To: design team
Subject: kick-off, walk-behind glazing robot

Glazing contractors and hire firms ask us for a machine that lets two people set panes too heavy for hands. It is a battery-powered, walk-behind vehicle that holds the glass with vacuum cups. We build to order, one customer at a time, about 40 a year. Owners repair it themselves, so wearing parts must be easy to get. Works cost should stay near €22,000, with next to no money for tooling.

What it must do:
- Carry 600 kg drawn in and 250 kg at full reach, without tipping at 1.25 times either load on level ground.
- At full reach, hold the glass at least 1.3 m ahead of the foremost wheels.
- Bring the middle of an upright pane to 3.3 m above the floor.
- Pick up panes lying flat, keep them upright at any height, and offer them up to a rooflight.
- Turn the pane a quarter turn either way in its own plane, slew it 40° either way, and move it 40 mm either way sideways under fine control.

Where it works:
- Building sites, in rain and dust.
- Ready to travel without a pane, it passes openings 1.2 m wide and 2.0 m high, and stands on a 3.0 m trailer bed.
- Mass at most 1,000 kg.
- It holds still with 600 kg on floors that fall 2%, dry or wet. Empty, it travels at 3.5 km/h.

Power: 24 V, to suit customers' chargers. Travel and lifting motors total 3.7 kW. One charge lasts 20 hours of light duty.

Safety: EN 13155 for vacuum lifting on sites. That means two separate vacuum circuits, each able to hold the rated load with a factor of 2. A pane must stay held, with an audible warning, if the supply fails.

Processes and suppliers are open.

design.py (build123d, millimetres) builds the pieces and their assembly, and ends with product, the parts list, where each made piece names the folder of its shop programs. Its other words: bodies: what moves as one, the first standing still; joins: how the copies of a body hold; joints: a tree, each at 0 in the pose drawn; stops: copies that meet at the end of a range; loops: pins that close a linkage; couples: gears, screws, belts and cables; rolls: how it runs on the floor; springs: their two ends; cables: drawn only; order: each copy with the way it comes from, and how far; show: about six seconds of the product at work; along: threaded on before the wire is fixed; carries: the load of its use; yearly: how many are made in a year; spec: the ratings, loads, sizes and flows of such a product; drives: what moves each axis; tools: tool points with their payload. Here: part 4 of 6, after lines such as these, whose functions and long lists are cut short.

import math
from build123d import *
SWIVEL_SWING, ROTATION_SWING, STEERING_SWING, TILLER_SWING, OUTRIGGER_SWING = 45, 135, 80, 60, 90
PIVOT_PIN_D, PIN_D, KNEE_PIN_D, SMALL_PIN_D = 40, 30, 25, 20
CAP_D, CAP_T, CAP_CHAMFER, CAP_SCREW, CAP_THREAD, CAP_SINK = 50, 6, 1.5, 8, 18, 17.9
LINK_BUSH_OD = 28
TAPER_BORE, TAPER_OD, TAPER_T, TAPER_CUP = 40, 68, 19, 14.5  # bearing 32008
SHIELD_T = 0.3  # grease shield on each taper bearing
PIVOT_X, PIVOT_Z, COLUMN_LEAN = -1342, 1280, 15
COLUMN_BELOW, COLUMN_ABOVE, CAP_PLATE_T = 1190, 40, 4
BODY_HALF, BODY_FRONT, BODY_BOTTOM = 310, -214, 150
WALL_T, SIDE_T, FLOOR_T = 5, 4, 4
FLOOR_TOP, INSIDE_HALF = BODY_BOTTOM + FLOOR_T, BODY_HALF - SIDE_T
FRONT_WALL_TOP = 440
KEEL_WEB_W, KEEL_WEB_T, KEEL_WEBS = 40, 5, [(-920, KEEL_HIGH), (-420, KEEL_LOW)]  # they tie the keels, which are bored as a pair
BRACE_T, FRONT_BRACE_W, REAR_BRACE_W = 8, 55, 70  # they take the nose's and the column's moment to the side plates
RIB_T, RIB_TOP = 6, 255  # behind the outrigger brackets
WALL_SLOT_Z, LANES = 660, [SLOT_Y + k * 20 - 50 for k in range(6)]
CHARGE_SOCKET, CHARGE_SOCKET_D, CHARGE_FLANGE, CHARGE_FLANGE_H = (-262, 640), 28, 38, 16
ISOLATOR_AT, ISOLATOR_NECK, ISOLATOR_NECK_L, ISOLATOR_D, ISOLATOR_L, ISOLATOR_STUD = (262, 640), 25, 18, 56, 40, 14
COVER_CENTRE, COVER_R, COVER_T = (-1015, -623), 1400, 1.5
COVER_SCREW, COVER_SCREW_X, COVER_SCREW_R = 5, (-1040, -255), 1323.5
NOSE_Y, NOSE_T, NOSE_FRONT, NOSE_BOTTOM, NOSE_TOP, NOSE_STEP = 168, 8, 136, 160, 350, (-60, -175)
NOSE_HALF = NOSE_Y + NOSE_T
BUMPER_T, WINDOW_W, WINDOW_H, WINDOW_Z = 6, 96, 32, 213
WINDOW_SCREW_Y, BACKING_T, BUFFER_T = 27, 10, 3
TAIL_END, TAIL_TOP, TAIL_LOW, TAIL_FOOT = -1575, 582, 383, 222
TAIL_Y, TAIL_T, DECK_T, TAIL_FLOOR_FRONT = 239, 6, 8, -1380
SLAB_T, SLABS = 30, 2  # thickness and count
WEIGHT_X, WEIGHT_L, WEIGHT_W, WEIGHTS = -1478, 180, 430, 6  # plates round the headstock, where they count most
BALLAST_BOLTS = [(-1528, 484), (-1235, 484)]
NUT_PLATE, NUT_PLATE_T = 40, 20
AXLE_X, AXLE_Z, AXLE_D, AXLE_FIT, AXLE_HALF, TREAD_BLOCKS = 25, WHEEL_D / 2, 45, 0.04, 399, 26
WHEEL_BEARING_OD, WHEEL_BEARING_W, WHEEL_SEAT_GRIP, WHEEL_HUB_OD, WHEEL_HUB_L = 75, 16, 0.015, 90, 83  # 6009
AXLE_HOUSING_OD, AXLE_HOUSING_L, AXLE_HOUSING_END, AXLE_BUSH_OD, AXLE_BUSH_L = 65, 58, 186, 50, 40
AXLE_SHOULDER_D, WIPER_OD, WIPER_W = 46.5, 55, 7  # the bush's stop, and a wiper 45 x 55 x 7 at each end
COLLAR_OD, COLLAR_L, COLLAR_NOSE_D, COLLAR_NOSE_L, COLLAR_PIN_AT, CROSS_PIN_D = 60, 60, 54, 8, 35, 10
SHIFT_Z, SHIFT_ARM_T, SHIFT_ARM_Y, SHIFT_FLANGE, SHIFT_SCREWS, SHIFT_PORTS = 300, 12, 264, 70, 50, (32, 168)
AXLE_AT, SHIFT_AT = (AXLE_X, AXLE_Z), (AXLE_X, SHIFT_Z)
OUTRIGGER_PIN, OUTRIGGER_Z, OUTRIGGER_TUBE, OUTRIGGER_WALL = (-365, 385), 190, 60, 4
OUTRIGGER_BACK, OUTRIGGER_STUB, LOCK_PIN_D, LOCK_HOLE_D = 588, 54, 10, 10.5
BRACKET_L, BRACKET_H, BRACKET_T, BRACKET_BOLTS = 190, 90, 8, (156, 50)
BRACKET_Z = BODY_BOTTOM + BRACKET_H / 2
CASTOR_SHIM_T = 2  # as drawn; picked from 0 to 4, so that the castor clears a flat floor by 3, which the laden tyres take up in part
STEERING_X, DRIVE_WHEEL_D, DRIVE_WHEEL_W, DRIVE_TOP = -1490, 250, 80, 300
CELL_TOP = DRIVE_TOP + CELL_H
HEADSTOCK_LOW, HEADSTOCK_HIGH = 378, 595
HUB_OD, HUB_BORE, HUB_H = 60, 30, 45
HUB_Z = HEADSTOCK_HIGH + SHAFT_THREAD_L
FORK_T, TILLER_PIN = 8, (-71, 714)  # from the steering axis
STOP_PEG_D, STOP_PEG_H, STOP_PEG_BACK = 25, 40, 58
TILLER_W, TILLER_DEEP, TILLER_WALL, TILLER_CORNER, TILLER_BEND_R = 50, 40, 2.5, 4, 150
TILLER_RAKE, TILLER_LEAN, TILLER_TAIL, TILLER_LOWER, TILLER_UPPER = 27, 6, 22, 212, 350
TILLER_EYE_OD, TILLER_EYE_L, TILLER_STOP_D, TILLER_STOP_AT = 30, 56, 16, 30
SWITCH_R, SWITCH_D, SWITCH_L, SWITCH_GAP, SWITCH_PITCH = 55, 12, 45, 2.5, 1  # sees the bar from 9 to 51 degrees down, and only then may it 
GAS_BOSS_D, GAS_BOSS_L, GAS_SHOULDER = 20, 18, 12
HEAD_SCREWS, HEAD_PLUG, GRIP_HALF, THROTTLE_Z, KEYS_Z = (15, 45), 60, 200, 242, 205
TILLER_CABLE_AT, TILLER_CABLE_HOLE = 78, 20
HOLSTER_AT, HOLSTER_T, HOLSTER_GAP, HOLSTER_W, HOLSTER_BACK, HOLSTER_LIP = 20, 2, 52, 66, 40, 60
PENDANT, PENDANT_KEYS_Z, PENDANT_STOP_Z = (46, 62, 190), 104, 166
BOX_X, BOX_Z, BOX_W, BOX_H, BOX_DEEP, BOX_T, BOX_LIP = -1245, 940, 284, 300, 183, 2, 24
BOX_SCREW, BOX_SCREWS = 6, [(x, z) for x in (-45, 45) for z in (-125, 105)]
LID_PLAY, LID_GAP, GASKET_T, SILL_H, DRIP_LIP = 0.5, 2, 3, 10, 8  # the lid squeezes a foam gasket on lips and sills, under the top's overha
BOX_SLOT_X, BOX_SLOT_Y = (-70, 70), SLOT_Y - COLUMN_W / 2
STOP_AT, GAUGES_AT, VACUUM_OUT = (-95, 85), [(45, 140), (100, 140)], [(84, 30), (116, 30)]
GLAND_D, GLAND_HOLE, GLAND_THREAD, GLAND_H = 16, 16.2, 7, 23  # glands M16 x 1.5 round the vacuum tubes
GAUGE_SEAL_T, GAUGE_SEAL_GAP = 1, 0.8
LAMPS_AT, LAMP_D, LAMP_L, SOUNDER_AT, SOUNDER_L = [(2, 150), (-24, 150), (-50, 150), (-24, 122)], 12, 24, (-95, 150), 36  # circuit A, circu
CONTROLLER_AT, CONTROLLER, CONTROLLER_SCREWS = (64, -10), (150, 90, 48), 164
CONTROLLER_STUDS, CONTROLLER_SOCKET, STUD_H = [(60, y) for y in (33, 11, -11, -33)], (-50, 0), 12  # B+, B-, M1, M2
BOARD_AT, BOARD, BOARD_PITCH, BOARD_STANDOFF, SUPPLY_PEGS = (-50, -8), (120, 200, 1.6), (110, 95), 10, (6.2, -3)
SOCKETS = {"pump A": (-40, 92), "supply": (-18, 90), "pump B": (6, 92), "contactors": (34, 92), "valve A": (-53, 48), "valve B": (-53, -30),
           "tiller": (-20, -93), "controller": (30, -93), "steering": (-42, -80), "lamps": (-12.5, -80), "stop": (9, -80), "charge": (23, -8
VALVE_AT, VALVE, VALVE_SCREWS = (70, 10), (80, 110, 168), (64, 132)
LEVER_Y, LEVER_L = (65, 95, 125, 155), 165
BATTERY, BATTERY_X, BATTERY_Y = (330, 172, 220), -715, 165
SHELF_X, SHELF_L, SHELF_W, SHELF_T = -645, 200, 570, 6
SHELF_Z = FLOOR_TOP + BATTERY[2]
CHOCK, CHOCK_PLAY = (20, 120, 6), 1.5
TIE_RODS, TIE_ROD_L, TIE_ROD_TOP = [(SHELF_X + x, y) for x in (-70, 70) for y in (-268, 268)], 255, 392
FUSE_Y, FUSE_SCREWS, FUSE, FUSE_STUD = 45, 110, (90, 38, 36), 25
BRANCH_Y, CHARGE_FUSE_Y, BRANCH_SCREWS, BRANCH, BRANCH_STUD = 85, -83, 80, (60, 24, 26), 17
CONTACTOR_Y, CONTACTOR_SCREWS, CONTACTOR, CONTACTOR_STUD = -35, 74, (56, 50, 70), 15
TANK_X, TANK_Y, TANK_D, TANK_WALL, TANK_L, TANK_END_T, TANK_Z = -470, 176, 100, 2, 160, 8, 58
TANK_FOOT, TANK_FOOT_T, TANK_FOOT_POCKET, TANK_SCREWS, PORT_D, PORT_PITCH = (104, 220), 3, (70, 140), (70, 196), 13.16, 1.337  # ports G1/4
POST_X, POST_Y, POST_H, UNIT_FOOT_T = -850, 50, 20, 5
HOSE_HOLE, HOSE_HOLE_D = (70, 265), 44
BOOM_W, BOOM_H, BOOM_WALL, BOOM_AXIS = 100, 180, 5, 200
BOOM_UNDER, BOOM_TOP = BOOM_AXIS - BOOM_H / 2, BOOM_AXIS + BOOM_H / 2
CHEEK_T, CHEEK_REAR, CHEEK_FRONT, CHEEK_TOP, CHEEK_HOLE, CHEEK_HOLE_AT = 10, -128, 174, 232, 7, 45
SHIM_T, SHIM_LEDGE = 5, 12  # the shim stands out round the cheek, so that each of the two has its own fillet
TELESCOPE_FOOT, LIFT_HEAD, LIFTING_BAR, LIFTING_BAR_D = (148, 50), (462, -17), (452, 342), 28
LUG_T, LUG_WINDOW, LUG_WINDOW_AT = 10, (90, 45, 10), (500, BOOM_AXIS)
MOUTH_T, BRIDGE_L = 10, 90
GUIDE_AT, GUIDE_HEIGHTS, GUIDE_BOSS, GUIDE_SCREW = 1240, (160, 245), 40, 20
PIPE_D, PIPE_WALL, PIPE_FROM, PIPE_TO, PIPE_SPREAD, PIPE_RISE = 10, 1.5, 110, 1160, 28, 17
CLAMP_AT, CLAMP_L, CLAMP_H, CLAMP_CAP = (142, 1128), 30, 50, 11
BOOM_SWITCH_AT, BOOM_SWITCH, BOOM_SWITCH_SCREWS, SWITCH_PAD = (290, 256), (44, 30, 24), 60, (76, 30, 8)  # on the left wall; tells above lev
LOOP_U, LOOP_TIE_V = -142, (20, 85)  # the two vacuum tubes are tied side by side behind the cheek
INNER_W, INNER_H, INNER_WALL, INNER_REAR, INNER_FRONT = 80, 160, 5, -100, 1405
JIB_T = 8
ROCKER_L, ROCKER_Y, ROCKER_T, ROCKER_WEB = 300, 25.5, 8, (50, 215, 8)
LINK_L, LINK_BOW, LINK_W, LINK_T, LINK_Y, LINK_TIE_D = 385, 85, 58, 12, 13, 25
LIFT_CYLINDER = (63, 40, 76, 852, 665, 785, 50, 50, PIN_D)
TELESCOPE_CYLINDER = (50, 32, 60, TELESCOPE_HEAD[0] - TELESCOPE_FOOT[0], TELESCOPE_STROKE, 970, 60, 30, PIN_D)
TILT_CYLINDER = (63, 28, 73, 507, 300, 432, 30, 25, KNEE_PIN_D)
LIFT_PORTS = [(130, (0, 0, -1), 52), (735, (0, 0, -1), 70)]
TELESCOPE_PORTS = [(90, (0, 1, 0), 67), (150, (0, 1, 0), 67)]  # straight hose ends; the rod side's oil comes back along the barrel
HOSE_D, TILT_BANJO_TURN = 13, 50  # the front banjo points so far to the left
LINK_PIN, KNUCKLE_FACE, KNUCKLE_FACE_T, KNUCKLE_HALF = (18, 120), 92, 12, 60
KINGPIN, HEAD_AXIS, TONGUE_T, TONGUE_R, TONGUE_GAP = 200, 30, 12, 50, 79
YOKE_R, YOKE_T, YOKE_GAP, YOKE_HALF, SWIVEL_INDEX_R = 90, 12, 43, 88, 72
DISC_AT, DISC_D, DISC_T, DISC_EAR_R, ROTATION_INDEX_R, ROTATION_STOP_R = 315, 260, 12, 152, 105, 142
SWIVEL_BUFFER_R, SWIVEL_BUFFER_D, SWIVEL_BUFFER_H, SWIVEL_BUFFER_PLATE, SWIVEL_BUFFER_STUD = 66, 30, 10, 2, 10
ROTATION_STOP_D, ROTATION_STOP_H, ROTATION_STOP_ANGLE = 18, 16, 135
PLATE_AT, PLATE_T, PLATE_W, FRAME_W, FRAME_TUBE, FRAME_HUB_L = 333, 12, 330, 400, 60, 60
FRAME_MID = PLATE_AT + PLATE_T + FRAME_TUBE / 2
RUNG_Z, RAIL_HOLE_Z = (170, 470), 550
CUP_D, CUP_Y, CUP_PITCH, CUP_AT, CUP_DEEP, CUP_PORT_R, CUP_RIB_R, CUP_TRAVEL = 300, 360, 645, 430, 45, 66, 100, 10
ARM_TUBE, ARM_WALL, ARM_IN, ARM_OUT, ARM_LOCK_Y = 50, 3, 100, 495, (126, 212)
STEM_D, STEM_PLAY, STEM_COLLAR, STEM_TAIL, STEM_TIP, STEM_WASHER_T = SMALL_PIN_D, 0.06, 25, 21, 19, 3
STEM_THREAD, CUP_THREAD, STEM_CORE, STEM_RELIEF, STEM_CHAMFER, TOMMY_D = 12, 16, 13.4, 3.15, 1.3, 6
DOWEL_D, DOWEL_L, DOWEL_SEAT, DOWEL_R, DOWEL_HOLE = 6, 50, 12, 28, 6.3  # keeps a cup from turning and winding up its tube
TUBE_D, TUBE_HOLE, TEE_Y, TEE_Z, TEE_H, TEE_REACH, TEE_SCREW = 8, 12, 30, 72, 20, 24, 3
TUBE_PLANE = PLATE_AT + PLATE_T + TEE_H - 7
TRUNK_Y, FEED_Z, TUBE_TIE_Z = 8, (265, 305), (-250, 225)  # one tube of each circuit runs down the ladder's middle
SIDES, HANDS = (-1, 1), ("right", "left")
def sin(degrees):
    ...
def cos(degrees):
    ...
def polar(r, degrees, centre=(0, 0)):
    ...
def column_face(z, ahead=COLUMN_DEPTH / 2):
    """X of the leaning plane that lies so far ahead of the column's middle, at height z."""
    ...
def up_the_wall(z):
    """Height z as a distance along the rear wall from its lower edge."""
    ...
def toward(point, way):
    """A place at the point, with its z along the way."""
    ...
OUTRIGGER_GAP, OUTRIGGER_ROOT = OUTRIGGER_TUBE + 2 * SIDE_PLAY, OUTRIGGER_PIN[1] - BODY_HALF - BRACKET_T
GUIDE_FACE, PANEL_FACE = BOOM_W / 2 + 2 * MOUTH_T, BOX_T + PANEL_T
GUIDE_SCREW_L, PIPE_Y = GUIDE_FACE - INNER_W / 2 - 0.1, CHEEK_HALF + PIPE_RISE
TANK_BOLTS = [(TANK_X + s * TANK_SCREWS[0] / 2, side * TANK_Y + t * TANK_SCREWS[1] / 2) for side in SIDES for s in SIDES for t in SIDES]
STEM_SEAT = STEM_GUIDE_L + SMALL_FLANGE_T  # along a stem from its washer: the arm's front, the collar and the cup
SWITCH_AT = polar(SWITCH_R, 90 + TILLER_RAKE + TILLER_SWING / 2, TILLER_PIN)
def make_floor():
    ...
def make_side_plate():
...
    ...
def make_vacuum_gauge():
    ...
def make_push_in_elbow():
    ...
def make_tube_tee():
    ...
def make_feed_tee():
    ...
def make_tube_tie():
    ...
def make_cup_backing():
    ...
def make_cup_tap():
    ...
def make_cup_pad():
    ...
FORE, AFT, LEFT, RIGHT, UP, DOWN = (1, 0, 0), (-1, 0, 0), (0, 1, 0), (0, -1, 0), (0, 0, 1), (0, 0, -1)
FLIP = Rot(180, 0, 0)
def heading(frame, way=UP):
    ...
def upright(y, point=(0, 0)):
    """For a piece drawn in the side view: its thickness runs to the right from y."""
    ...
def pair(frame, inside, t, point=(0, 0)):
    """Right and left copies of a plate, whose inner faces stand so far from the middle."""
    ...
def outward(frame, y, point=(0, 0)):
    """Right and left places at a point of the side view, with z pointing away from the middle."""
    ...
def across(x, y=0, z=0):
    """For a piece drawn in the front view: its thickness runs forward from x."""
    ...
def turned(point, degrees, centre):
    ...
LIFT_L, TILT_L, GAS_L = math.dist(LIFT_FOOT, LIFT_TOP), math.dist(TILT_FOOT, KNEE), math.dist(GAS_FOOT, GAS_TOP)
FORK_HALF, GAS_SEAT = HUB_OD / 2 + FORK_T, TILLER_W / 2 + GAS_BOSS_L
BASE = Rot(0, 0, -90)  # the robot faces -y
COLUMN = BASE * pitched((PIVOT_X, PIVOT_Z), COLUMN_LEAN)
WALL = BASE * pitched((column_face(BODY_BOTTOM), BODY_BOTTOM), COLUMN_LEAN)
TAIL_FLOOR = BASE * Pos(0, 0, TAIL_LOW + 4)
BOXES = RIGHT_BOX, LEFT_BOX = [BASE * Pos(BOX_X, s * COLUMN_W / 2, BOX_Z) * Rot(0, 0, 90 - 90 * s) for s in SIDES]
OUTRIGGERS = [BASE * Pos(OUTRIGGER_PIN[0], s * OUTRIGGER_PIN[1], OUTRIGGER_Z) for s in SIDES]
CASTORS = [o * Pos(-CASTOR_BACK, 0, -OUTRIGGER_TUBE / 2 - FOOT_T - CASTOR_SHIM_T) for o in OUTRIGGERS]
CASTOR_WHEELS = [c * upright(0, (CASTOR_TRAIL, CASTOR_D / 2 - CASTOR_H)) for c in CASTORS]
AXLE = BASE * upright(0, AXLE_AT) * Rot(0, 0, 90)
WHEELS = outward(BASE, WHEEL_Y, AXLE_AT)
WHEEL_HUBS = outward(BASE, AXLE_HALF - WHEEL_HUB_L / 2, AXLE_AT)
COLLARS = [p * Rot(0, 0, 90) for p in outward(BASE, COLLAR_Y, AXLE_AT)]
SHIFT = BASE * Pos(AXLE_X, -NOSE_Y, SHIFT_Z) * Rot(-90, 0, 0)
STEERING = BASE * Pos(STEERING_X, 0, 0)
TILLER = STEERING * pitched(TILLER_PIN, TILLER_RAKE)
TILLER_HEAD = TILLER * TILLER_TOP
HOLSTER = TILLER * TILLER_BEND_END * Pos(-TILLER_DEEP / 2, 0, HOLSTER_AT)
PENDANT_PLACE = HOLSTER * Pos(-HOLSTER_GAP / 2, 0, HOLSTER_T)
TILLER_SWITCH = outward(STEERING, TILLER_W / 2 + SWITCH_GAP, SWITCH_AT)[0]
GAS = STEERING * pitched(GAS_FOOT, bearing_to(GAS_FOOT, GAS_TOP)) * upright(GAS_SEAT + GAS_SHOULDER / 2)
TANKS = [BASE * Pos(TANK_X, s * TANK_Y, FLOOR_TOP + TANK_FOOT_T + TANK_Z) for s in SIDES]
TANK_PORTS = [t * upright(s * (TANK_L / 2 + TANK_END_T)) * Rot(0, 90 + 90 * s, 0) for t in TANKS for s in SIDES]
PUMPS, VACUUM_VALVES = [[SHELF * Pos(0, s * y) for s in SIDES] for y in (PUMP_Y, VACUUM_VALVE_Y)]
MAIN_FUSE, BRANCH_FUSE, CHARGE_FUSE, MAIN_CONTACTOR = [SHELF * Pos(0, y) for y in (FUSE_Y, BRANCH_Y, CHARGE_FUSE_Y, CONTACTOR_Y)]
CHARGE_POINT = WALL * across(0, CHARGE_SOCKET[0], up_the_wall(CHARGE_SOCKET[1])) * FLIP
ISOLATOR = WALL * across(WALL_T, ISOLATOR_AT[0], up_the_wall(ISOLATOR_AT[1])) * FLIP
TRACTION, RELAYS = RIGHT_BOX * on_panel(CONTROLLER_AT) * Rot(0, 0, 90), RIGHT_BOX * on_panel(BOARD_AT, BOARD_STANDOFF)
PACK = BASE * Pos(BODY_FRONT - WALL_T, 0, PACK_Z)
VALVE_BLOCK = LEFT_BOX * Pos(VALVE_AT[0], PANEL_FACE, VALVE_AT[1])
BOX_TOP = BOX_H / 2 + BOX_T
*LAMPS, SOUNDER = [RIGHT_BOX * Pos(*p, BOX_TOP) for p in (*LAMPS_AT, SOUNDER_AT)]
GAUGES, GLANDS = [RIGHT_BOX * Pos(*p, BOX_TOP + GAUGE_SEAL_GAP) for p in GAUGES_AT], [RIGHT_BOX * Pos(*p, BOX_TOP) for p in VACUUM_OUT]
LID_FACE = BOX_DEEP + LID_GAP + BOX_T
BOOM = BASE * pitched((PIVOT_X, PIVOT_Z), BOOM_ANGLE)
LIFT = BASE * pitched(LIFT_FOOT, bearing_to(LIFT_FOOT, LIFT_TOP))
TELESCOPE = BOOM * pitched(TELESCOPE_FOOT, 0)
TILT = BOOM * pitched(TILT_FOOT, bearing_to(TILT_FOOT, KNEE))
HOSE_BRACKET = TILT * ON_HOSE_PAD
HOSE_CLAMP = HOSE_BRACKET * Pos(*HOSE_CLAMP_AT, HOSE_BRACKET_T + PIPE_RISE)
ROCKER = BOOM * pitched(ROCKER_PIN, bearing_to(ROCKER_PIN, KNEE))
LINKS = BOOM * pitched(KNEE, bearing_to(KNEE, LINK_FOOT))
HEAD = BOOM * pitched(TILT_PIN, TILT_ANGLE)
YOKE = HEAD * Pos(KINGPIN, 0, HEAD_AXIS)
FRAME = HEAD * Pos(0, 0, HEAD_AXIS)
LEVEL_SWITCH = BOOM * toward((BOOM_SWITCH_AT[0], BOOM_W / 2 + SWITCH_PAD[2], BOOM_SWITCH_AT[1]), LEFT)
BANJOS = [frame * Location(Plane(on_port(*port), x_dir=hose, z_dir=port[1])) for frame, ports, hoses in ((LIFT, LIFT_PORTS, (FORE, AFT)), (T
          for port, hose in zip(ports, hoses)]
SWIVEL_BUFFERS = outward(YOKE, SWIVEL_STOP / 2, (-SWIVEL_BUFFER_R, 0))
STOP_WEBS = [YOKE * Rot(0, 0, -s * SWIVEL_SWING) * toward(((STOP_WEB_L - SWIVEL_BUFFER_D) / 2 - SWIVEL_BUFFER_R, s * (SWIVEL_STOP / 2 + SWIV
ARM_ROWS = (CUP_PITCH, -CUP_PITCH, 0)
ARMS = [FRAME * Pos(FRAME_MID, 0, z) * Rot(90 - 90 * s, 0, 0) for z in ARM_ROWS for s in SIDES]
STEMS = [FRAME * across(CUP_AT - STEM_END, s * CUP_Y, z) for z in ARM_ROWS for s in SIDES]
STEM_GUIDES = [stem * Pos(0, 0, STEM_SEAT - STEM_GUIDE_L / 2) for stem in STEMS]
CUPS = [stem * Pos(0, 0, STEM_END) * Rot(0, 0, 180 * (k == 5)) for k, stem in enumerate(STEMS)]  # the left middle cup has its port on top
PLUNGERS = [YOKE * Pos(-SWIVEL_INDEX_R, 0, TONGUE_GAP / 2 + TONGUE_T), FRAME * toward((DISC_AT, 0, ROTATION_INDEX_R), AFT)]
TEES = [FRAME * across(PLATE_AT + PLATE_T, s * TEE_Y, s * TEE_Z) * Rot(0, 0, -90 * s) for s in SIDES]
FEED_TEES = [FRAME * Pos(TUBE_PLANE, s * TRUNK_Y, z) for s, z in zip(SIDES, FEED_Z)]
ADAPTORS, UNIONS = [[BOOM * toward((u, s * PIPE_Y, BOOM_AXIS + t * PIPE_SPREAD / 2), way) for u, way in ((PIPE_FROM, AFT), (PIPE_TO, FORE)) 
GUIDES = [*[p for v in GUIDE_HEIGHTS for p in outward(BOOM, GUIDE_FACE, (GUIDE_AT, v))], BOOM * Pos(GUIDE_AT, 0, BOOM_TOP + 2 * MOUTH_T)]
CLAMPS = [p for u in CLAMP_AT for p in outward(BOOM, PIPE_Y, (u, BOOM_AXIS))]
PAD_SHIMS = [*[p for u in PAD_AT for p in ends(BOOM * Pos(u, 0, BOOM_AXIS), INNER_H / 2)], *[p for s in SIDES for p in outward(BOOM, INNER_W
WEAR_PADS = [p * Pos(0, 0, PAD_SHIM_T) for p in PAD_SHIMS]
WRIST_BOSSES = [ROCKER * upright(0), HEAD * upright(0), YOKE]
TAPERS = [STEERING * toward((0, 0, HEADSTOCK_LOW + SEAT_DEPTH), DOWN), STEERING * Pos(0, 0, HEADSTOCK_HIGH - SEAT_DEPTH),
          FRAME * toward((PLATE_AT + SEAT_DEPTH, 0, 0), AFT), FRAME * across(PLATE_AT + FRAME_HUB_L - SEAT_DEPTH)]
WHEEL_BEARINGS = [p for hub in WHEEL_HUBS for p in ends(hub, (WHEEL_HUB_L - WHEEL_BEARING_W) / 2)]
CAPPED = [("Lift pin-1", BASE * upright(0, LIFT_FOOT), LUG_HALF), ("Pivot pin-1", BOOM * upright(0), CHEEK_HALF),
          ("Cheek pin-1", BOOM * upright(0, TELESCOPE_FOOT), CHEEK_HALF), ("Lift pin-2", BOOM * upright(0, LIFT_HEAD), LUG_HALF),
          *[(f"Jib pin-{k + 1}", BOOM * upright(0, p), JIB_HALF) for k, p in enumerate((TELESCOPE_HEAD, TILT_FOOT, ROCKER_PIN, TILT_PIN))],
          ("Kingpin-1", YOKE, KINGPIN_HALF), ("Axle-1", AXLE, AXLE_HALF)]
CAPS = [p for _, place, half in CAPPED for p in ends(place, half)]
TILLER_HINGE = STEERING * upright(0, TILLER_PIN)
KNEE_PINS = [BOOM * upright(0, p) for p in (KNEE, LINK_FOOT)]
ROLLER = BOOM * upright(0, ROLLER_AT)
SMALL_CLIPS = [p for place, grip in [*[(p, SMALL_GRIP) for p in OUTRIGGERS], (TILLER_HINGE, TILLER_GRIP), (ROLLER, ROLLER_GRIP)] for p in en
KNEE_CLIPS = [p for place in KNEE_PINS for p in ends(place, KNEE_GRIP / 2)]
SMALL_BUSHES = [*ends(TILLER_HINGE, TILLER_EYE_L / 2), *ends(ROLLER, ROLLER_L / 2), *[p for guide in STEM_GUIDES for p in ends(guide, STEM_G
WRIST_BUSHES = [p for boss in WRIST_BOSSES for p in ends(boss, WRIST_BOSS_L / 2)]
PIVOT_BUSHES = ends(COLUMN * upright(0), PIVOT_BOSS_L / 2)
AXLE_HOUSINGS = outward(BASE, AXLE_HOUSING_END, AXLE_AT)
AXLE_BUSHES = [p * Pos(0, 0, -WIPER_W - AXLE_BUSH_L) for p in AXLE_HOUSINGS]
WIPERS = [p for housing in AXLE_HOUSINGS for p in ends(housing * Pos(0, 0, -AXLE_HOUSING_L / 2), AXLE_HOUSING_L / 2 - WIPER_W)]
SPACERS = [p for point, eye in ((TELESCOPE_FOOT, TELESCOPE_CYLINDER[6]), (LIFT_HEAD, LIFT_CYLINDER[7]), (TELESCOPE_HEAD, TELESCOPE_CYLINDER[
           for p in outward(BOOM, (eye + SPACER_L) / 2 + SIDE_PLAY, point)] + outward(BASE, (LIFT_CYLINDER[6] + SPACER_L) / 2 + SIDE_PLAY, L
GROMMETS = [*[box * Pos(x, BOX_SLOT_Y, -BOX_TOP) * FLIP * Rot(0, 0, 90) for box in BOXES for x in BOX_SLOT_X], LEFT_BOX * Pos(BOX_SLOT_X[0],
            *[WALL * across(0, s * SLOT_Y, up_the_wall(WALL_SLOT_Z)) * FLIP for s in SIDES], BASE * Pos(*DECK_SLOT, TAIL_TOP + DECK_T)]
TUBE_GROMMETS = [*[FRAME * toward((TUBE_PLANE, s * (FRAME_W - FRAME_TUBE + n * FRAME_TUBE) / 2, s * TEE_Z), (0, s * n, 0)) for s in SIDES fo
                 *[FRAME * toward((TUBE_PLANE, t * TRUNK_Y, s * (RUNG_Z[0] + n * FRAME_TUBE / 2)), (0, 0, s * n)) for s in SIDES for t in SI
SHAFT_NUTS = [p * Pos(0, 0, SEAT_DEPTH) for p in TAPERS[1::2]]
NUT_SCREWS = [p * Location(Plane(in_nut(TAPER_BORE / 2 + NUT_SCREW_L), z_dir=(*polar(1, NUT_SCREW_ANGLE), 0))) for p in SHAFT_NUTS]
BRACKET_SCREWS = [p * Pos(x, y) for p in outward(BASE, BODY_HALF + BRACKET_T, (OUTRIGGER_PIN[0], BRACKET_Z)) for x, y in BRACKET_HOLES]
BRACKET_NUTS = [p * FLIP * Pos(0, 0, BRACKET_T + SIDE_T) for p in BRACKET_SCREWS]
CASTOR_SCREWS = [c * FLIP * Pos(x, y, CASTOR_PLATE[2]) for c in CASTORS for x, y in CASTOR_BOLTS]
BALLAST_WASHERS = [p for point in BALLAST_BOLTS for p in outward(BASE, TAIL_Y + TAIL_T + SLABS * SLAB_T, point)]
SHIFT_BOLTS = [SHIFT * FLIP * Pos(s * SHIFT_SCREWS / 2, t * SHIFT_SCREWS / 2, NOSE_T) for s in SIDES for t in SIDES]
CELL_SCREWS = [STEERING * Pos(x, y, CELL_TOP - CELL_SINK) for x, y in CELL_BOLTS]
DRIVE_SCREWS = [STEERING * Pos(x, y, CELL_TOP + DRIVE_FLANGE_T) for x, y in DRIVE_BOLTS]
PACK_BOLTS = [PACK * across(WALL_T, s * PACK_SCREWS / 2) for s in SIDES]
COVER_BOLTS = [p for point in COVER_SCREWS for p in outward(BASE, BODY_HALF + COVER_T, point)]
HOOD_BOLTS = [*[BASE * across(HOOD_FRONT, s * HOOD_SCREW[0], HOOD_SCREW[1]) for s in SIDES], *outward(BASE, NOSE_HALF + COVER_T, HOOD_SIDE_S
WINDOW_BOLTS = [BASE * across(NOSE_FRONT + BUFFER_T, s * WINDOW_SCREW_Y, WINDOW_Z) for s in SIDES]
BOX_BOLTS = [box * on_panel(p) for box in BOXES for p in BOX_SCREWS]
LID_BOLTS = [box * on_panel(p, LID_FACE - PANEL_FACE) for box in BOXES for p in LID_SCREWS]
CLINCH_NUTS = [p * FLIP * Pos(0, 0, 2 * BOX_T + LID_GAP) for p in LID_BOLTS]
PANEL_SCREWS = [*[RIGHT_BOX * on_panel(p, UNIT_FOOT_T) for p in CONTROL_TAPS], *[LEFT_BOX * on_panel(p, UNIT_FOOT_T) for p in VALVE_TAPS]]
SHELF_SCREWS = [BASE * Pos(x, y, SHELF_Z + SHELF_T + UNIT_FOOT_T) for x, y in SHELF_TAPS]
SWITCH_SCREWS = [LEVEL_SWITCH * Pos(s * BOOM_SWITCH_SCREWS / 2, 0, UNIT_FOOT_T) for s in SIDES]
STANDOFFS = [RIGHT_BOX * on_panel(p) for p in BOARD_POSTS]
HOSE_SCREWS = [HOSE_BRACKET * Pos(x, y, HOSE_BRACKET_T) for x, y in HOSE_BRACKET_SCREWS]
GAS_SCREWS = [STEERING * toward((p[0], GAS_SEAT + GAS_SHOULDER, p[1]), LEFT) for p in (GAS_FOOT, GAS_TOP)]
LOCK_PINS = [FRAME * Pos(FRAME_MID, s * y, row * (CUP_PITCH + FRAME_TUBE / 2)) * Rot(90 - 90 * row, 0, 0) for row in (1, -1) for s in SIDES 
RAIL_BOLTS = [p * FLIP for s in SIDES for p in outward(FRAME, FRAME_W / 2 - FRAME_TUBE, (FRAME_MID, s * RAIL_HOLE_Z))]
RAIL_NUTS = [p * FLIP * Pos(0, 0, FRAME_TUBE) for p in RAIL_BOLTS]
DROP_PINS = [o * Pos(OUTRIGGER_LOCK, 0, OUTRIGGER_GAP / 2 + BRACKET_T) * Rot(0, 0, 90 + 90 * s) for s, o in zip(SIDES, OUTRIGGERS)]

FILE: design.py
TILLER_STOPS = [turned(p, angle, TILLER_PIN) for p, angle in ((((TILLER_DEEP + TILLER_STOP_D) / 2, TILLER_STOP_AT), TILLER_RAKE), ((-(TILLER_DEEP + TILLER_STOP_D) / 2, TILLER_STOP_AT), TILLER_RAKE + TILLER_SWING))]


def copies(piece, places):
    return [place * piece for place in places]


if __name__ == "__main__":
    assembly = Compound(children=[
        BASE * Pos(0, 0, BODY_BOTTOM) * make_floor(),  # Floor-1
        *copies(make_side_plate(), pair(BASE, INSIDE_HALF, SIDE_T)),  # Side plate
        WALL * across(0) * make_rear_wall(),  # Rear wall-1
        BASE * across(BODY_FRONT - WALL_T) * make_front_wall(),  # Front wall-1
        *copies(make_keel(), pair(BASE, BOOM_W / 2, LUG_T)),  # Keel
        *copies(make_keel_web(), [BASE * Pos(x, 0, z - KEEL_WEB_T) for x, z in KEEL_WEBS]),  # Keel web
        BASE * Pos(BODY_FRONT - WALL_T - FRONT_BRACE_W / 2, 0, FRONT_WALL_TOP - BRACE_T) * make_front_brace(),  # Front brace-1
        WALL * Pos(WALL_T + REAR_BRACE_W / 2, 0, up_the_wall(TAIL_TOP)) * make_rear_brace(),  # Rear brace-1
        *copies(make_floor_rib(), [BASE * Pos(OUTRIGGER_PIN[0], 0, 0) * Rot(0, 0, 90 - 90 * s) * across(-RIB_T / 2) for s in SIDES]),  # Floor rib
        *copies(make_battery_chock(), [BASE * Pos(BATTERY_X + t * ((BATTERY[0] + CHOCK[0]) / 2 + CHOCK_PLAY), s * BATTERY_Y, FLOOR_TOP) for s in SIDES for t in SIDES]),  # Battery chock
        *copies(make_nose_plate(), pair(BASE, NOSE_Y, NOSE_T)),  # Nose plate
        BASE * across(NOSE_FRONT) * make_bumper(),  # Bumper-1
        BASE * across(NOSE_FRONT - BACKING_T, 0, WINDOW_Z) * make_window_backing(),  # Window backing-1
        BASE * across(NOSE_FRONT, 0, WINDOW_Z) * make_window_plate(),  # Window plate-1
        *copies(button_screw(8, 12), WINDOW_BOLTS),  # Window screw
        *copies(make_axle_housing(), AXLE_HOUSINGS),  # Axle housing
        *copies(ring(AXLE_BUSH_OD, AXLE_D + 0.04, AXLE_BUSH_L), AXLE_BUSHES),  # Axle bush
        *copies(ring(WIPER_OD, AXLE_D, WIPER_W), WIPERS),  # Axle wiper
        COLUMN * make_column(),  # Column-1
        *copies(make_column_cap(), [COLUMN * Pos(0, 0, z) for z in (COLUMN_ABOVE, -COLUMN_BELOW - CAP_PLATE_T)]),  # Column cap
        COLUMN * upright(0) * make_pivot_boss(),  # Pivot boss-1
        *copies(flanged_bush(PIVOT_PIN_D), PIVOT_BUSHES),  # Pivot bush
        *copies(make_tail_plate(), pair(BASE, TAIL_Y, TAIL_T)),  # Tail plate
        *copies(make_nut_plate(), [p for point in BALLAST_BOLTS for p in outward(BASE, TAIL_Y - NUT_PLATE_T, point)]),  # Nut plate
        BASE * across(TAIL_END, 0, (TAIL_TOP + TAIL_LOW) / 2) * make_tail_end(),  # Tail end-1
        TAIL_FLOOR * make_tail_floor(),  # Tail floor-1
        *copies(make_tail_weight(), [TAIL_FLOOR * Pos(0, 0, TAIL_T + k * SLAB_T) for k in range(WEIGHTS)]),  # Tail weight
        BASE * Pos(0, 0, TAIL_TOP) * make_deck(),  # Deck-1
        STEERING * Pos(0, 0, HEADSTOCK_LOW) * make_headstock(),  # Headstock-1
        *copies(make_steering_stop(), [STEERING * Rot(0, 0, s * STEERING_SWING) * Pos(-STOP_PEG_BACK, -s * (FORK_HALF + STOP_PEG_D / 2), TAIL_TOP + DECK_T) for s in SIDES]),  # Steering stop
        *copies(make_ballast_slab(), [p for k in range(SLABS) for p in pair(BASE, TAIL_Y + TAIL_T + k * SLAB_T, SLAB_T)]),  # Ballast slab
        *copies(ring(50, 17, 3), BALLAST_WASHERS),  # Ballast washer
        *copies(hex_bolt(16, 90), [p * Pos(0, 0, 3) for p in BALLAST_WASHERS]),  # Ballast bolt

        BASE * make_cover_top(),  # Cover top-1
        BASE * make_right_bevel(),  # Right bevel-1
        BASE * make_left_bevel(),  # Left bevel-1
        *copies(make_cover_skirt(), pair(BASE, BODY_HALF, COVER_T)),  # Cover skirt
        BASE * across(BODY_FRONT) * make_cover_front(),  # Cover front-1
        BASE * upright(0) * make_hood(),  # Hood-1
        *copies(make_hood_side(), pair(BASE, NOSE_HALF, COVER_T)),  # Hood side
        *copies(button_screw(COVER_SCREW, 8), COVER_BOLTS + HOOD_BOLTS),  # Cover screw

        AXLE * make_axle(),  # Axle-1
        *copies(make_axle_collar(), COLLARS),  # Axle collar
        BASE * upright(-SHIFT_ARM_Y, AXLE_AT) * make_shift_arm(),  # Shift arm-1
        *copies(make_spring_pin_pin(), [*[p * Pos(COLLAR_OD / 2, 0, COLLAR_PIN_AT) * Rot(0, 90, 0) for p in COLLARS], STEERING * across(HUB_OD / 2, 0, HUB_Z + HUB_H / 2)]),  # Cross pin
        SHIFT * make_shift_barrel(),  # Shift barrel-1
        SHIFT * make_shift_rod(),  # Shift rod-1
        *copies(hex_bolt(8, 20), SHIFT_BOLTS),  # Shift bolt
        BASE * upright(-SHIFT_ARM_Y - SHIFT_ARM_T, SHIFT_AT) * lock_nut(16),  # Shift nut-1
        *copies(make_tyre(), WHEELS),  # Tyre
        *copies(make_rim(), WHEELS),  # Rim
        *copies(wheel_bearing(False), WHEEL_BEARINGS),  # Wheel bearing outer
        *copies(wheel_bearing(True), WHEEL_BEARINGS),  # Wheel bearing inner
        *copies(ring(53, AXLE_D + 0.3, WHEEL_HUB_L - 2 * WHEEL_BEARING_W), [h * Pos(0, 0, WHEEL_BEARING_W - WHEEL_HUB_L / 2) for h in WHEEL_HUBS]),  # Bearing spacer

        *copies(make_outrigger_bracket(), pair(BASE, BODY_HALF, BRACKET_T, (OUTRIGGER_PIN[0], BRACKET_Z))),  # Outrigger bracket
        *copies(make_outrigger_lug(), [o * Pos(0, 0, t * (OUTRIGGER_GAP + BRACKET_T) / 2) * Rot(90 - 90 * s, 0, 0) * Pos(0, 0, -BRACKET_T / 2) for s, o in zip(SIDES, OUTRIGGERS) for t in SIDES]),  # Outrigger lug
        *copies(make_outrigger_stop(), [o * across(-OUTRIGGER_TUBE / 2 - BRACKET_T, -s * (OUTRIGGER_ROOT + OUTRIGGER_TUBE / 2) / 2) for s, o in zip(SIDES, OUTRIGGERS)]),  # Outrigger stop
        *copies(hex_bolt(10, 25), BRACKET_SCREWS),  # Bracket bolt
        *copies(lock_nut(10), BRACKET_NUTS),  # Bracket nut
        *copies(make_outrigger_arm(), OUTRIGGERS),  # Outrigger arm
        *copies(make_outrigger_cap(), [o * across(x) for o in OUTRIGGERS for x in (OUTRIGGER_STUB, -OUTRIGGER_BACK - 3)]),  # Outrigger cap
        *copies(make_hinge_boss(), OUTRIGGERS),  # Hinge boss
        *copies(make_castor_foot(), [p * Pos(0, 0, CASTOR_SHIM_T) for p in CASTORS]),  # Castor foot
        *copies(make_castor_shim(), CASTORS),  # Castor shim
        *copies(make_castor_plate(), CASTORS),  # Castor plate
        *copies(make_castor_fork(), CASTORS),  # Castor fork
        *copies(make_castor_wheel(), CASTOR_WHEELS),  # Castor wheel
        *copies(hex_bolt(8, 20), CASTOR_SCREWS),  # Castor bolt
        *copies(make_hinge_pin(), OUTRIGGERS),  # Hinge pin
        *copies(make_drop_pin(), DROP_PINS),  # Drop pin
        *copies(make_drop_pin_ring(), DROP_PINS),  # Drop pin ring
        *copies(circlip(SMALL_PIN_D), SMALL_CLIPS),  # Circlip 20

        STEERING * make_drive_housing(),  # Drive housing-1
        STEERING * make_drive_motor(),  # Drive motor-1
        STEERING * upright(0, (0, DRIVE_WHEEL_D / 2)) * make_drive_wheel(),  # Drive wheel-1
        STEERING * Pos(0, 0, DRIVE_TOP) * make_load_cell(),  # Load cell-1
        *copies(socket_screw(10, 25), CELL_SCREWS),  # Cell screw
        STEERING * Pos(0, 0, CELL_TOP) * make_drive_flange(),  # Drive flange-1
        *copies(hex_bolt(10, 25), DRIVE_SCREWS),  # Drive bolt
        STEERING * Pos(0, 0, HEADSTOCK_LOW) * make_steering_shaft(),  # Steering shaft-1
        *copies(make_taper_cup(), TAPERS),  # Taper cup
        *copies(make_taper_cone(), TAPERS),  # Taper cone
        *copies(ring(TAPER_OD - 0.6, TAPER_BORE, SHIELD_T), [p * Pos(0, 0, TAPER_T) for p in TAPERS]),  # Grease shield
        *copies(make_shaft_nut(), SHAFT_NUTS),  # Shaft nut
        *copies(make_nut_screw(), NUT_SCREWS),  # Nut screw
        STEERING * Pos(0, 0, HUB_Z + HUB_H / 2) * make_tiller_hub(),  # Tiller hub-1
        *copies(make_tiller_fork(), pair(STEERING, HUB_OD / 2, FORK_T)),  # Tiller fork
        *copies(make_tiller_stop(), [STEERING * upright(HUB_OD / 2, p) for p in TILLER_STOPS]),  # Tiller stop
        TILLER_SWITCH * make_tiller_switch(),  # Tiller switch-1
        outward(STEERING, FORK_HALF, SWITCH_AT)[0] * thin_nut(17, SWITCH_D, 4),  # Tiller switch nut-1
        TILLER * make_tiller_bar(),  # Tiller bar-1
        TILLER * across(TILLER_DEEP / 2, 0, TILLER_CABLE_AT) * round_grommet(TILLER_CABLE_HOLE, TILLER_CABLE_HOLE - 3),  # Tiller grommet-1
        TILLER * upright(0) * make_tiller_eye(),  # Tiller eye-1
        TILLER_HINGE * make_tiller_pin(),  # Tiller pin-1
        *copies(flanged_bush(SMALL_PIN_D), SMALL_BUSHES),  # Small bush
        *copies(make_gas_spring_boss(), [p * Pos(0, 0, -GAS_SHOULDER - GAS_BOSS_L) for p in GAS_SCREWS]),  # Gas spring boss
        GAS * make_gas_spring_eyes_tube(),  # Gas spring tube-1
        GAS * Pos(GAS_L - GAS_SPRING_EYES_L, 0, 0) * make_gas_spring_eyes_rod(),  # Gas spring rod-1
        *copies(make_shoulder_screw(), GAS_SCREWS),  # Shoulder screw
        TILLER_HEAD * make_tiller_head(),  # Tiller head-1
        TILLER_HEAD * upright(0, (0, THROTTLE_Z)) * make_tiller_throttle(),  # Tiller throttle-1
        TILLER_HEAD * make_tiller_keys(),  # Tiller keys-1
        TILLER_HEAD * make_belly_button(),  # Belly button-1
        *copies(button_screw(8, 20), [TILLER_HEAD * toward((0, TILLER_W / 2, -down), LEFT) for down in HEAD_SCREWS]),  # Head screw
        HOLSTER * upright(0) * make_pendant_holster(),  # Pendant holster-1
        *copies(make_holster_side(), pair(HOLSTER, HOLSTER_W / 2, HOLSTER_T, (-HOLSTER_GAP / 2, HOLSTER_LIP / 2))),  # Holster side
        PENDANT_PLACE * make_pendant(),  # Pendant-1
        PENDANT_PLACE * toward((-PENDANT[0] / 2, 0, PENDANT_STOP_Z), AFT) * make_pendant_stop(),  # Pendant stop-1

        *copies(make_battery(), [BASE * Pos(BATTERY_X, s * BATTERY_Y, FLOOR_TOP) for s in SIDES]),  # Battery
        BASE * Pos(0, 0, SHELF_Z) * make_battery_shelf(),  # Battery shelf-1
        *copies(make_tie_rod(), [BASE * Pos(x, y, TIE_ROD_TOP) for x, y in TIE_RODS]),  # Tie rod
        *copies(lock_nut(8), [BASE * toward((x, y, z), way) for z, way in ((SHELF_Z + SHELF_T, UP), (BODY_BOTTOM, DOWN)) for x, y in TIE_RODS]),  # Tie nut
        *copies(make_vacuum_pump(), PUMPS),  # Vacuum pump
        *copies(make_vacuum_valve(), VACUUM_VALVES),  # Vacuum valve

        MAIN_CONTACTOR * footed_unit(CONTACTOR_SCREWS, CONTACTOR, [(s * CONTACTOR_STUD, 0) for s in SIDES]),  # Main contactor-1
        MAIN_FUSE * footed_unit(FUSE_SCREWS, FUSE, [(s * FUSE_STUD, 0) for s in SIDES]),  # Main fuse-1
        BRANCH_FUSE * footed_unit(BRANCH_SCREWS, BRANCH, [(s * BRANCH_STUD, 0) for s in SIDES]),  # Branch fuse-1
        CHARGE_FUSE * footed_unit(BRANCH_SCREWS, BRANCH, [(s * BRANCH_STUD, 0) for s in SIDES]),  # Charge fuse-1
        ISOLATOR * make_isolator(),  # Isolator-1
        ISOLATOR * Pos(0, 0, WALL_T) * thin_nut(32, ISOLATOR_NECK, 6),  # Isolator nut-1
        ISOLATOR * make_isolator_knob(),  # Isolator knob-1
        CHARGE_POINT * make_charge_socket(),  # Charge socket-1
        CHARGE_POINT * Pos(0, 0, CHARGE_FLANGE_H) * make_charge_cap(),  # Charge cap-1
        CHARGE_POINT * FLIP * Pos(0, 0, WALL_T) * ring(36, CHARGE_SOCKET_D, 6),  # Charge socket nut-1
        *copies(socket_screw(5, 10), SHELF_SCREWS),  # Shelf screw
        *copies(make_tank_shell(), [t * upright(0) for t in TANKS]),  # Tank shell
        *copies(make_tank_end(), [p for t in TANKS for p in pair(t, TANK_L / 2, TANK_END_T)]),  # Tank end
        *copies(make_tank_foot(), [t * Pos(0, 0, -TANK_Z - TANK_FOOT_T) for t in TANKS]),  # Tank foot
        *copies(make_push_in_elbow(), TANK_PORTS),  # Tank elbow
        *copies(socket_screw(5, 8), [BASE * Pos(x, y, FLOOR_TOP + TANK_FOOT_T) for x, y in TANK_BOLTS]),  # Tank screw
        PACK * make_power_pack(),  # Power pack-1
        *copies(hex_bolt(10, 20), PACK_BOLTS),  # Pack bolt

        *copies(make_box_shell(), BOXES),  # Box shell
        *copies(make_box_bottom(), [box * Pos(0, 0, -BOX_TOP) for box in BOXES]),  # Box bottom
        RIGHT_BOX * Pos(0, 0, BOX_H / 2) * make_control_top(),  # Control top-1
        LEFT_BOX * Pos(0, 0, BOX_H / 2) * make_valve_top(),  # Valve top-1
        *copies(make_box_sill(), [box * upright(BOX_DEEP, (0, s * (BOX_H - SILL_H) / 2)) for box in BOXES for s in SIDES]),  # Box sill
        *copies(make_lid_gasket(), [box * upright(BOX_DEEP + GASKET_T) for box in BOXES]),  # Lid gasket
        *copies(make_box_lid(), [box * upright(LID_FACE) for box in BOXES]),  # Box lid
        *copies(make_clinch_nut(), CLINCH_NUTS),  # Clinch nut
        *copies(button_screw(5, 10), LID_BOLTS),  # Lid screw
        RIGHT_BOX * upright(PANEL_FACE) * make_control_panel(),  # Control panel-1
        LEFT_BOX * upright(PANEL_FACE) * make_valve_panel(),  # Valve panel-1
        *copies(hex_bolt(BOX_SCREW, 16), BOX_BOLTS),  # Box bolt
        TRACTION * make_traction_controller(),  # Traction controller-1
        *copies(make_standoff(), STANDOFFS),  # Standoff
        RELAYS * make_relay_board(),  # Relay board-1
        *copies(socket_screw(3, 6), [p * Pos(0, 0, BOARD_STANDOFF + BOARD[2]) for p in STANDOFFS]),  # Board screw
        RIGHT_BOX * Pos(*STOP_AT, BOX_TOP) * make_stop_button(),  # Stop button-1
        RIGHT_BOX * Pos(*STOP_AT, BOX_H / 2) * FLIP * ring(29, 22, 6),  # Stop button nut-1
        *copies(make_vacuum_gauge(), GAUGES),  # Vacuum gauge
        *copies(ring(47, 40, GAUGE_SEAL_T), [p * Pos(0, 0, -GAUGE_SEAL_GAP) for p in GAUGES]),  # Gauge seal
        *copies(ring(47, 40, 6), [RIGHT_BOX * Pos(*p, BOX_H / 2) * FLIP for p in GAUGES_AT]),  # Gauge nut
        *copies(make_lamp(), LAMPS[:2]),  # Vacuum lamp
        LAMPS[2] * make_lamp(),  # Overload lamp-1
        LAMPS[3] * make_lamp(),  # Reserve lamp-1
        *copies(thin_nut(15, LAMP_D, 2.5), [p * FLIP * Pos(0, 0, BOX_T) for p in LAMPS]),  # Lamp nut
        SOUNDER * make_sounder(),  # Sounder-1
        SOUNDER * FLIP * Pos(0, 0, BOX_T) * ring(29, 22, 6),  # Sounder nut-1
        *copies(make_tube_gland(), GLANDS),  # Tube gland
        *copies(thin_nut(22, GLAND_D, 5), [p * FLIP * Pos(0, 0, BOX_T) for p in GLANDS]),  # Gland nut
        VALVE_BLOCK * make_valve_block(),  # Valve block-1
        *copies(make_valve_lever(), [VALVE_BLOCK * Pos(0, y - PANEL_FACE, VALVE[1] / 2 + 30) for y in LEVER_Y]),  # Valve lever
        *copies(socket_screw(5, 10), PANEL_SCREWS),  # Panel screw
        *copies(make_grommet(), GROMMETS),  # Grommet
        *copies(round_grommet(TUBE_HOLE, TUBE_D + 1), TUBE_GROMMETS),  # Tube grommet
        BASE * across(BODY_FRONT, *HOSE_HOLE) * round_grommet(HOSE_HOLE_D, HOSE_HOLE_D - 6),  # Hose grommet-1

        BOOM * Pos(0, 0, BOOM_AXIS) * make_outer_boom(),  # Outer boom-1
        *copies(make_boom_tail_side(), pair(BOOM, BOOM_W / 2 - BOOM_WALL, BOOM_WALL)),  # Boom tail side
        BOOM * upright(0) * make_boom_tail_cap(),  # Boom tail cap-1
        *copies(make_cheek_shim(), pair(BOOM, BOOM_W / 2, SHIM_T)),  # Cheek shim
        *copies(make_cheek(), pair(BOOM, BOOM_W / 2 + SHIM_T, CHEEK_T)),  # Cheek
        *copies(make_lift_lug(), pair(BOOM, BOOM_W / 2, LUG_T)),  # Lift lug
        BOOM * upright(BOOM_W / 2, LIFTING_BAR) * make_lifting_bar(),  # Lifting bar-1
        *copies(make_mouth_plate(), pair(BOOM, BOOM_W / 2, MOUTH_T)),  # Mouth plate
        BOOM * Pos(GUIDE_AT, 0, BOOM_TOP) * make_mouth_bridge(),  # Mouth bridge-1
        *copies(make_guide_boss(), [p * Pos(0, 0, -MOUTH_T) for p in GUIDES]),  # Guide boss
        *copies(make_guide_screw(), GUIDES),  # Guide screw
        *copies(make_clamp_pad(), outward(BOOM, BOOM_W / 2 + MOUTH_T, (CLAMP_AT[1], BOOM_AXIS))),  # Clamp pad
        *copies(clamp_half(PIPE_RISE), [p * FLIP for p in CLAMPS]),  # Clamp base
        *copies(clamp_half(CLAMP_CAP), CLAMPS),  # Clamp cap
        *copies(socket_screw(6, 40), [p * Pos(0, 0, CLAMP_CAP) for p in (*CLAMPS, HOSE_CLAMP)]),  # Clamp screw
        LEVEL_SWITCH * Pos(0, 0, -SWITCH_PAD[2]) * make_switch_pad(),  # Switch pad-1
        LEVEL_SWITCH * footed_unit(BOOM_SWITCH_SCREWS, BOOM_SWITCH),  # Boom switch-1
        *copies(socket_screw(5, 12), SWITCH_SCREWS),  # Switch screw
        *copies(make_boom_pipe(), [BOOM * across(PIPE_FROM, s * PIPE_Y, BOOM_AXIS + t * PIPE_SPREAD / 2) for s in SIDES for t in SIDES]),  # Boom pipe
        *copies(make_pipe_union(), UNIONS),  # Pipe union
        *copies(make_tube_adaptor(), ADAPTORS),  # Tube adaptor
        ROLLER * make_roller(),  # Roller-1
        ROLLER * make_roller_pin(),  # Roller pin-1
        CAPPED[1][1] * make_pivot_pin(),  # Pivot pin-1
        CAPPED[2][1] * make_cheek_pin(),  # Cheek pin-1
        *copies(make_lift_pin(), [CAPPED[0][1], CAPPED[3][1]]),  # Lift pin
        *copies(make_jib_pin(), [place for _, place, _ in CAPPED[4:8]]),  # Jib pin
        YOKE * make_kingpin(),  # Kingpin-1
        *copies(make_pin_cap(), CAPS),  # Pin cap
        *copies(make_cap_screw(), [p * Pos(0, 0, CAP_T) for p in CAPS]),  # Cap screw
        *copies(make_pin_spacer(), SPACERS),  # Pin spacer
        LIFT * cylinder_barrel(LIFT_CYLINDER, LIFT_PORTS),  # Lift barrel-1
        LIFT * Pos(LIFT_L, 0, 0) * cylinder_rod(LIFT_CYLINDER),  # Lift rod-1
        TELESCOPE * cylinder_barrel(TELESCOPE_CYLINDER, TELESCOPE_PORTS, banjos=False),  # Telescope barrel-1
        TELESCOPE * Pos(TELESCOPE_CYLINDER[3], 0, 0) * cylinder_rod(TELESCOPE_CYLINDER),  # Telescope rod-1

        BOOM * Pos(0, 0, BOOM_AXIS) * make_inner_boom(),  # Inner boom-1
        BOOM * across(INNER_FRONT, 0, BOOM_AXIS) * make_inner_boom_cap(),  # Inner boom cap-1
        *copies(make_wear_pad(), WEAR_PADS),  # Wear pad
        *copies(make_pad_shim(), PAD_SHIMS),  # Pad shim
        *copies(make_jib_plate(), pair(BOOM, INNER_W / 2, JIB_T)),  # Jib plate
        TILT * make_tilt_barrel(),  # Tilt barrel-1
        TILT * Pos(TILT_L, 0, 0) * cylinder_rod(TILT_CYLINDER),  # Tilt rod-1
        *copies(make_banjo_fitting(), BANJOS),  # Banjo fitting
        HOSE_BRACKET * make_hose_bracket(),  # Hose bracket-1
        *copies(socket_screw(6, 16), HOSE_SCREWS),  # Hose bracket screw
        HOSE_CLAMP * FLIP * clamp_half(PIPE_RISE, HOSE_D, 0),  # Hose clamp base-1
        HOSE_CLAMP * clamp_half(CLAMP_CAP, HOSE_D, 0),  # Hose clamp cap-1
        *copies(make_wrist_boss(), WRIST_BOSSES),  # Wrist boss
        *copies(flanged_bush(PIN_D), WRIST_BUSHES),  # Wrist bush
        *copies(make_rocker_plate(), pair(ROCKER, ROCKER_Y, ROCKER_T)),  # Rocker plate
        ROCKER * Pos(sum(ROCKER_WEB[:2]) / 2, 0, -2.5 * ROCKER_WEB[2]) * make_rocker_web(),  # Rocker web-1
        *copies(make_curved_link(), pair(LINKS, LINK_Y, LINK_T)),  # Curved link
        LINKS * upright(0, (LINK_L / 2, LINK_BOW)) * make_link_tie(),  # Link tie-1
        *copies(ring(LINK_BUSH_OD, KNEE_PIN_D, LINK_T), [p for u in (0, LINK_L) for p in pair(LINKS, LINK_Y, LINK_T, (u, 0))]),  # Link bush
        *copies(make_knee_pin(), KNEE_PINS),  # Knee pin
        *copies(circlip(KNEE_PIN_D), KNEE_CLIPS),  # Circlip 25

        *copies(make_knuckle_side(), pair(HEAD, ROCKER_Y, ROCKER_T)),  # Knuckle side
        HEAD * across(KNUCKLE_FACE, 0, HEAD_AXIS) * make_knuckle_face(),  # Knuckle face-1
        YOKE * Pos(0, 0, TONGUE_GAP / 2) * make_upper_tongue(),  # Upper tongue-1
        YOKE * Pos(0, 0, -TONGUE_GAP / 2 - TONGUE_T) * make_lower_tongue(),  # Lower tongue-1
        YOKE * Pos(-SWIVEL_BUFFER_R, 0, 0) * make_swivel_stop(),  # Swivel stop-1
        *copies(make_swivel_buffer_plate(), SWIVEL_BUFFERS),  # Swivel buffer plate
        *copies(make_swivel_buffer(), SWIVEL_BUFFERS),  # Swivel buffer
        *copies(make_stop_web(), STOP_WEBS),  # Stop web
        YOKE * Pos(0, 0, YOKE_GAP / 2) * make_yoke_index_plate(),  # Yoke index plate-1
        YOKE * Pos(0, 0, -YOKE_GAP / 2 - YOKE_T) * make_yoke_stop_plate(),  # Yoke stop plate-1
        FRAME * across(DISC_AT) * make_yoke_disc(),  # Yoke disc-1
        FRAME * across(PLATE_AT) * make_spindle(),  # Spindle-1
        *copies(make_plunger_body(), PLUNGERS),  # Plunger body
        *copies(make_plunger_knob(), PLUNGERS),  # Plunger knob

        FRAME * across(PLATE_AT) * make_centre_plate(),  # Centre plate-1
        FRAME * across(PLATE_AT) * make_frame_hub(),  # Frame hub-1
        FRAME * toward((PLATE_AT, *polar(ROTATION_STOP_R, ROTATION_STOP_ANGLE)), AFT) * make_rotation_stop(),  # Rotation stop-1
        *copies(make_rail(), [FRAME * Pos(FRAME_MID, s * (FRAME_W - FRAME_TUBE) / 2, 0) * Rot(90 - 90 * s, 0, 0) for s in SIDES]),  # Rail
        *copies(make_crush_tube(), RAIL_BOLTS),  # Crush tube
        *copies(hex_bolt(10, 80), RAIL_BOLTS),  # Rail bolt
        *copies(lock_nut(10), RAIL_NUTS),  # Rail nut
        *copies(make_inner_rung(), [FRAME * Pos(FRAME_MID, 0, s * RUNG_Z[0]) for s in SIDES]),  # Inner rung
        *copies(make_outer_rung(), [FRAME * Pos(FRAME_MID, 0, s * RUNG_Z[1]) for s in SIDES]),  # Outer rung
        *copies(make_end_sleeve(), [FRAME * Pos(FRAME_MID, 0, s * CUP_PITCH) for s in SIDES]),  # End sleeve
        *copies(make_end_arm(), ARMS[:4]),  # End arm
        *copies(make_middle_arm(), ARMS[4:]),  # Middle arm
        *copies(make_arm_lock_pin(), LOCK_PINS),  # Arm lock pin
        *copies(make_arm_lock_clip(), LOCK_PINS),  # Arm lock clip
        *copies(make_tube_plug(), [arm * toward((0, ARM_OUT, 0), LEFT) for arm in ARMS]),  # Arm plug
        *copies(make_stem_guide(), STEM_GUIDES),  # Stem guide
        *copies(make_cup_stem(), STEMS),  # Cup stem
        *copies(make_cup_spring(), [p * Pos(0, 0, STEM_SEAT) for p in STEMS]),  # Cup spring
        *copies(ring(37, 13, STEM_WASHER_T), [p * FLIP for p in STEMS]),  # Stem washer
        *copies(lock_nut(STEM_THREAD), [p * FLIP * Pos(0, 0, STEM_WASHER_T) for p in STEMS]),  # Stem nut
        *copies(make_cup_backing(), CUPS),  # Cup backing
        *copies(make_cup_dowel(), [FRAME * across(CUP_AT + DOWEL_SEAT - DOWEL_L, s * (CUP_Y + DOWEL_R), z) for z in ARM_ROWS for s in SIDES]),  # Cup dowel
        *copies(make_cup_pad(), CUPS),  # Cup pad
        *copies(ring(24, 2, 11), [p * Pos(0, -CUP_PORT_R, 22) for p in CUPS]),  # Cup filter
        *copies(make_cup_tap(), [p * Pos(0, -CUP_PORT_R, -4) * FLIP for p in CUPS]),  # Cup tap
        *copies(make_tube_tee(), TEES),  # Tube tee
        *copies(socket_screw(TEE_SCREW, 25), [p * Pos(0, 0, TEE_H) for p in TEES]),  # Tee screw
        *copies(make_feed_tee(), FEED_TEES),  # Feed tee
        *copies(make_tube_tie(), [*[FRAME * Pos(TUBE_PLANE, 0, z) for z in TUBE_TIE_Z], *[BOOM * Pos(LOOP_U, -PIPE_Y, v) * Rot(0, 0, 90) for v in LOOP_TIE_V]]),  # Tube tie
    ])


# Cables, hoses and tubes

HEAVY_D, COIL_R, COIL_LEAD, SOCKET_H = 12, 27, (46, 10), 10
HOSE, RED, DARK, SHEATH, CLEAR_TUBE = "black rubber", "#b3201a plastic", "black plastic", "#3a3c40 plastic", "#e4e4de plastic"


def on(body, frame, *points):
    """Corners of a cable's way that move with the body."""
    return [(body, (frame * Pos(*p)).position, None) for p in points]


def fixed(*points, frame=BASE):
    return on("chassis", frame, *points)


def loop_end(body, frame, point, way):
    """A point that the cable passes in a set direction; between two of these it flexes freely."""
    return [(body, (frame * Pos(*point)).position, Vector(heading(frame, way)))]


def coil(before, frame, flank, side, turns, after, bodies=("frame",)):
    """A coiled length between two straight ones: its flank runs through the points, its axis lies to that side, and the bodies share its turns."""
    flank = [(frame * Pos(*p)).position for p in flank]
    way = Edge.make_spline(flank, [flank[0] - before[-1][1], after[0][1] - flank[-1]])
    steps = 4 * turns
    rise = (way.length - 2 * sum(COIL_LEAD)) / steps
    rises = [rise + lead for lead in (*COIL_LEAD, *[0] * (steps - 4), *COIL_LEAD[::-1])]  # of each quarter turn; the ends are drawn out
    nodes, out = [], -Vector(heading(frame, side))
    for k in range(steps + 1):
        u = min(sum(rises[:k]) / way.length, 1)
        along = way % u
        out = (out - along * out.dot(along)).normalized()
        radial = out * cos(90 * k) + along.cross(out) * sin(90 * k)
        slant = along.cross(radial) * (COIL_R * math.pi / 2) + along * (rises[k - 1] + rises[k]) / 2 if 0 < k < steps else along
        nodes.append((bodies[k * len(bodies) // (steps + 1)], way @ u + (radial - out) * COIL_R, slant.normalized()))
    return before + nodes + after


def cable(d, finish, nodes, sweep_r=0):
    """The way through the nodes, with each corner rounded as widely as its two legs allow, up to five diameters or sweep_r."""
    legs = [b[1] - a[1] for a, b in zip(nodes, nodes[1:])]
    need = [0, *[0 if node[2] else math.tan(math.radians(a.get_angle(b)) / 2) for node, a, b in zip(nodes[1:], legs, legs[1:])], 0]
    through = []
    for k, (body, point, way) in enumerate(nodes):
        near = range(max(k - 1, 0), min(k + 1, len(legs)))
        if need[k] < 0.08:
            marks = [(point, way or sum((legs[i].normalized() for i in near), Vector()).normalized())]
        else:
            r = min(sweep_r or 5 * d, *[legs[i].length / (need[i] + need[i + 1]) for i in near])
            marks = [(point + legs[i].normalized() * (s * r * need[k]), legs[i].normalized()) for s, i in zip(SIDES, near)]
        for mark, way in marks:
            if not through or math.dist(through[-1][1], tuple(mark)) > 2:
                through.append([body, [round(v, 1) for v in mark], [round(v, 3) for v in way]])
    return {"d": d, "finish": finish, "through": through}


def wall_lane(y):
    """From the front slot of a box down, and forward through the rear wall."""
    x, slope = BOX_X + BOX_SLOT_X[1], sin(COLUMN_LEAN) / cos(COLUMN_LEAN)
    return fixed((x, y, BOX_Z - BOX_H / 2 + 25), *[(u, y, WALL_SLOT_Z + (u - column_face(WALL_SLOT_Z)) * slope) for u in (x, column_face(WALL_SLOT_Z) + 60)])


def rear_lane(y, offset=0):
    """Down through the rear slot of a box."""
    return fixed(*[(BOX_X + BOX_SLOT_X[0] + offset, y, BOX_Z - BOX_H / 2 + z) for z in (22, -45)])


def rising(frame, point, y):
    """From a terminal in the right box straight out to the lane at y."""
    start = (BASE.inverse() * frame * Pos(*point)).position
    return fixed(tuple(start), (start.X, y, start.Z))


def from_board(socket, y):
    return rising(RELAYS, (*SOCKETS[socket], BOARD[2] + SOCKET_H), y)


def from_controller(stud, y):
    return rising(TRACTION, (*CONTROLLER_STUDS[stud], CONTROLLER[2] + STUD_H), y)


def stud(frame, x, size, rise=45):
    """Onto a terminal stud from above."""
    return fixed((x, 0, size[2] + STUD_H + rise), (x, 0, size[2] + STUD_H), frame=frame)


def lug(frame, point, way, reach=45, r=7):
    """Onto the flank of a stud or post, from that way."""
    return fixed(*[Vector(point) + Vector(way).normalized() * (r + n) for n in (reach, 0)], frame=frame)


def post(y, rise=50):
    return fixed((POST_X, y, SHELF_Z + POST_H + rise), (POST_X, y, SHELF_Z + POST_H))
